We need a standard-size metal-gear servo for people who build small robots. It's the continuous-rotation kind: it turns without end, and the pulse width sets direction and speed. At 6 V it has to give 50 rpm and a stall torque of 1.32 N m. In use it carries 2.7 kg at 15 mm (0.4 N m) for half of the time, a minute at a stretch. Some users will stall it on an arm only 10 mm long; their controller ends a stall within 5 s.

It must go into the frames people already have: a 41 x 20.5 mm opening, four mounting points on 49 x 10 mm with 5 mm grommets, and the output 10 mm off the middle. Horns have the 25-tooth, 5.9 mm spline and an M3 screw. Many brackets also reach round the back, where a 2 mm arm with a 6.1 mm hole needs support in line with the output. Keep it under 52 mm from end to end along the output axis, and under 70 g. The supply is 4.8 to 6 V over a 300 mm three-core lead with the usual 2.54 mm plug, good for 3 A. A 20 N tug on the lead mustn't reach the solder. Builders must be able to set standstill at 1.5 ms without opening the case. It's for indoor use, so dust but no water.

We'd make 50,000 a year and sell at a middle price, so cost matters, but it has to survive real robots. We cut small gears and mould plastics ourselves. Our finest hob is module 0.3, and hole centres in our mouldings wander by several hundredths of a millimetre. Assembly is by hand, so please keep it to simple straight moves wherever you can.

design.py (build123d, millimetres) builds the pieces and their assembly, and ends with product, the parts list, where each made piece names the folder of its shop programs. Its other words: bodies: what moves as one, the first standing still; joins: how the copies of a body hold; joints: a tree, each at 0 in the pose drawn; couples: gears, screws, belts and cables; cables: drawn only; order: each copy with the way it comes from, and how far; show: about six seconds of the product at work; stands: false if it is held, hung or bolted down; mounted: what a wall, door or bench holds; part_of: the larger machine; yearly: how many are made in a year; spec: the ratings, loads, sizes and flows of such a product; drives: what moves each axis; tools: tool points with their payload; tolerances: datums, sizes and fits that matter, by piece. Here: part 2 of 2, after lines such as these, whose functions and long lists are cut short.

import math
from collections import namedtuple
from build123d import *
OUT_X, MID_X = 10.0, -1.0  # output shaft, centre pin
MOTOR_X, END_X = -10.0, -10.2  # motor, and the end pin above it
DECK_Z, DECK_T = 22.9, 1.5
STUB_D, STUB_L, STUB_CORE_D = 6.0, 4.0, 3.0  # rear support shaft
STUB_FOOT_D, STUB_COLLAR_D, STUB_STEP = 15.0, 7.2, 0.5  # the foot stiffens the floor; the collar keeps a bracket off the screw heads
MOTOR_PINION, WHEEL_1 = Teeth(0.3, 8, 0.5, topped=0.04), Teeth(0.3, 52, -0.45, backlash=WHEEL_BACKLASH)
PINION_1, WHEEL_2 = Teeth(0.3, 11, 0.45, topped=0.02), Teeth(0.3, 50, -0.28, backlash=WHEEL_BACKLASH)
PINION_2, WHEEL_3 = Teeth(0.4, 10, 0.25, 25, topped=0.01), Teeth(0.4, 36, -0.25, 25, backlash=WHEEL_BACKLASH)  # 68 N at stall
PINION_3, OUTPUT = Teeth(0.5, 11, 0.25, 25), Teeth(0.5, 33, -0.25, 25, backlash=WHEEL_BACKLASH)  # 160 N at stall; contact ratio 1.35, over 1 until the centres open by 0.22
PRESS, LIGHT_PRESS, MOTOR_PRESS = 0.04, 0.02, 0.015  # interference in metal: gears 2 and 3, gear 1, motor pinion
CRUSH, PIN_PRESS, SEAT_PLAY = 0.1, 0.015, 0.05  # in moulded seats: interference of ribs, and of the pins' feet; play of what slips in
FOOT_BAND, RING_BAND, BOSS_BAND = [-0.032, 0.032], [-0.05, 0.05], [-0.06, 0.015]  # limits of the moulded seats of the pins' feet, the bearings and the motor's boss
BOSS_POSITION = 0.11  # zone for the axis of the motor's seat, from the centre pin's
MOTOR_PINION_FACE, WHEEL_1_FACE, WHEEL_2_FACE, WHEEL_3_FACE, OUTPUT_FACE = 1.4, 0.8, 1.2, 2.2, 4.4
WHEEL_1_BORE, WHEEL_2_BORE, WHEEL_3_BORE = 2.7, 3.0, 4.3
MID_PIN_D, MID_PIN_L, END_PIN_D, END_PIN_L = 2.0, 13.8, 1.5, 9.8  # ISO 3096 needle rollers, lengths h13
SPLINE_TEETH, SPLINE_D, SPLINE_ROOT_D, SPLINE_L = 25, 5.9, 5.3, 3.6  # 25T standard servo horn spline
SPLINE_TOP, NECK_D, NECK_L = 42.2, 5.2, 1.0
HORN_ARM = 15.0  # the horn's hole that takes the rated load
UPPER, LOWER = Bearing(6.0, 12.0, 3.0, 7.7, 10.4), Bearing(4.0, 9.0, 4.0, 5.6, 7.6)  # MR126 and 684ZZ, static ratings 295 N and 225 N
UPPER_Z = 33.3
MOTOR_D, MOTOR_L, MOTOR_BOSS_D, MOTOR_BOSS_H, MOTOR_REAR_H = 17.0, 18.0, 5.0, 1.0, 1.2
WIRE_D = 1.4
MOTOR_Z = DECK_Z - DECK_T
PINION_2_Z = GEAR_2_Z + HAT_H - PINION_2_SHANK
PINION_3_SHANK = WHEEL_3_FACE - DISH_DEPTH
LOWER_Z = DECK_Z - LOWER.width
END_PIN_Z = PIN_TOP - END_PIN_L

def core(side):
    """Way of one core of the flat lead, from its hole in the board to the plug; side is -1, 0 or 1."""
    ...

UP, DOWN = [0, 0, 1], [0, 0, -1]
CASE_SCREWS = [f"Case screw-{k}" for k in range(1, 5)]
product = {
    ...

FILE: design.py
    "couples": [
        {"follows": "gear 3", "drive": "output", "ratio": -OUTPUT.count / PINION_3.count, "between": ["Third pinion-1", "Output gear-1"]},
        {"follows": "gear 2", "drive": "gear 3", "ratio": -WHEEL_3.count / PINION_2.count, "between": ["Second pinion-1", "Third wheel-1"]},
        {"follows": "gear 1", "drive": "gear 2", "ratio": -WHEEL_2.count / PINION_1.count, "between": ["First pinion-1", "Second wheel-1"]},
        {"follows": "rotor", "drive": "gear 1", "ratio": -WHEEL_1.count / MOTOR_PINION.count, "between": ["Motor pinion-1", "First wheel-1"]},
    ],
    # 6.5 mN m x 319.1 x 0.64 = 1.33 N m at stall; 16000 rpm / 319.1 = 50 rpm.
    # The rated 0.4 N m (1.1 A) leaves 5.1 W in the closed case: it holds for half of the time, a minute at a stretch, and 0.2 N m without pause.
    # There is no thermal cut-out: the host ends a stall within 5 s.
    "drives": [{"joint": "output", "by": ["Motor-1", "Motor rotor-1"], "rated": 0.4, "peak": 1.32, "speed": 300, "brake": False}],
    "tools": [{"on": "Output gear-1", "at": [OUT_X + HORN_ARM, 0, SPLINE_TOP + STUB_L], "payload_kg": 2.7}],  # 2.7 kg on the user's horn at 15 mm is the rated 0.4 N m
    # Supply: one rail, 4.8 to 6 V from the host's receiver or controller and its fuse, 0.3 A running and 2.9 A stalled; red core, brown return, 22 AWG.
    # Command: 1 to 2 ms pulses on the orange core to the amplifier U1. Without pulses the bridge is off; the host's stop cuts the rail.
    # Motor: MOSFET bridge Q1 to Q4 (20 V, over 10 A), through its two tags soldered in the board.
    # Trimmer: between two end resistors on U1's reference, its wiper on the position pin; it sets standstill. The motor's back EMF is fed to that pin. No brake, encoder or fan.
    "cables": [{"d": WIRE_D, "finish": finish, "through": core(side)}
               for side, finish in ((-1, "#5a3526 plastic"), (0, "#d0302a plastic"), (1, "#f08a24 plastic"))],
    "order": [
        {"put": ["Middle case-1"]},
        {"put": ["End pin-1"], "from": UP, "travel": 12},
        {"put": ["Lower bearing outer ring-1", "Lower bearing inner ring-1"], "from": UP, "travel": 10},
        {"group": "motor", "steps": [{"put": ["Motor-1", "Motor rotor-1"]}, {"put": ["Motor pinion-1"], "from": UP, "travel": 5}]},
        {"put": ["@motor"], "from": DOWN, "travel": 25},
        {"put": ["Motor screw-1", "Motor screw-2"], "from": UP, "travel": 12},
        # The lead comes with its plug on, is drawn through the strain relief and soldered to the board; the three go in together
        {"put": ["Plug-1"], "from": [-1, 0, 0], "travel": 10},
        {"put": ["Strain relief-1"], "from": DOWN, "travel": 8},
        {"group": "board", "steps": [{"put": ["Amplifier board-1"]}, {"put": ["Trimmer-1"], "from": DOWN, "travel": 4}]},
        {"put": ["@board"], "from": DOWN, "travel": 6},
        {"group": "gear 1", "steps": [{"put": ["First wheel-1"]}, {"put": ["First pinion-1"], "from": UP, "travel": 4}]},
        {"put": ["@gear 1"], "path": [[0.4, 0, 0], [0, 0, 14]]},
        {"put": ["Centre pin-1"], "from": UP, "travel": 15},
        {"group": "gear 2", "steps": [{"put": ["Second wheel-1"]}, {"put": ["Second pinion-1"], "from": UP, "travel": 4}]},
        {"put": ["@gear 2"], "from": UP, "travel": 12},
        {"put": ["Output gear-1"], "from": UP, "travel": 18},
        {"group": "gear 3", "steps": [{"put": ["Third wheel-1"]}, {"put": ["Third pinion-1"], "from": DOWN, "travel": 5}]},
        {"put": ["@gear 3"], "from": UP, "travel": 18},
        {"group": "top cover", "steps": [{"put": ["Top cover-1"]}, {"put": ["Upper bearing outer ring-1", "Upper bearing inner ring-1"], "from": DOWN, "travel": 14}]},
        {"put": ["@top cover"], "from": UP, "travel": 20},
        {"put": ["Bottom cover-1"], "from": DOWN, "travel": 8},
        {"put": CASE_SCREWS, "from": DOWN, "travel": 36},
        {"put": ["Label-1"], "from": UP, "travel": 8},
    ],
    "tolerances": {
        # The seats that set the gears' centres; every mesh has a gear on the centre pin, so its seat is the datum
        "Middle case": {"datums": [[MOTOR_X + MOTOR_BOSS_D, 0, MOTOR_Z], [MID_X, 0, MOTOR_Z + DECK_T / 2], [OUT_X, 0, LOWER_Z + LOWER.width / 2]],
                        "features": [{"at": [MOTOR_X, 0, MOTOR_Z + MOTOR_BOSS_H / 2], "d": MOTOR_BOSS_D + SEAT_PLAY, "size": BOSS_BAND, "position": BOSS_POSITION},
                                     {"at": [END_X, 0, (END_PIN_Z + PINION_2_Z) / 2], "d": END_PIN_D - PIN_PRESS, "size": FOOT_BAND},
                                     {"at": [MID_X, 0, MOTOR_Z + DECK_T / 2], "d": MID_PIN_D - PIN_PRESS, "size": FOOT_BAND},
                                     {"at": [OUT_X, 0, LOWER_Z + LOWER.width / 2], "d": LOWER.outside + SEAT_PLAY, "size": RING_BAND}]},
        "Top cover": {"features": [{"at": [OUT_X, 0, UPPER_Z + UPPER.width / 2], "d": UPPER.outside + SEAT_PLAY, "size": RING_BAND}]},
        # The press fits that carry the drive; more interference would close the thin first pinion's bore
        "Motor pinion": {"features": [{"at": [0, 0, MOTOR_PINION_FACE / 2], "size": "H6", "ra": 0.8}]},
        "First wheel": {"features": [{"at": [0, 0, WHEEL_1_FACE / 2], "size": "H6", "ra": 0.8}]},
        "First pinion": {"features": [{"at": [(WHEEL_1_BORE + LIGHT_PRESS) / 2, 0, WHEEL_1_FACE / 2], "size": "js7", "ra": 0.8}]},
        "Third pinion": {"features": [{"at": [(WHEEL_3_BORE + PRESS) / 2, 0, PINION_3_SHANK / 2], "size": "h6", "ra": 0.8}]},
    },
    "show": [{"move": {"output": 540}, "seconds": 2.5, "steady": True}, {"move": {"output": 450}, "seconds": 1.5},
             {"move": {"output": 0}, "seconds": 2, "steady": True}],
    "stands": False,
    "mounted": ["Top cover-1"],
    "part_of": "robot",
    "spec": {
        "grams": 60,
        "volts": 6,
        "watts": 17.4,
        "mates": [["Output gear-1", "M3"]],
        # Stall on a 10 mm arm: on the spline alone, or half of it on the rear shaft
        "loads": [{"joint": "output", "newton_metres": 1.32},
                  {"on": "Output gear-1", "newtons": 132, "way": [0, 1, 0], "at": [OUT_X, 0, SPLINE_TOP - SPLINE_L / 2 + STUB_L]},
                  {"on": "Bottom cover-1", "newtons": 66, "way": [0, 1, 0], "at": [OUT_X, 0, STUB_L / 2 - STUB_STEP]}],
    },
}
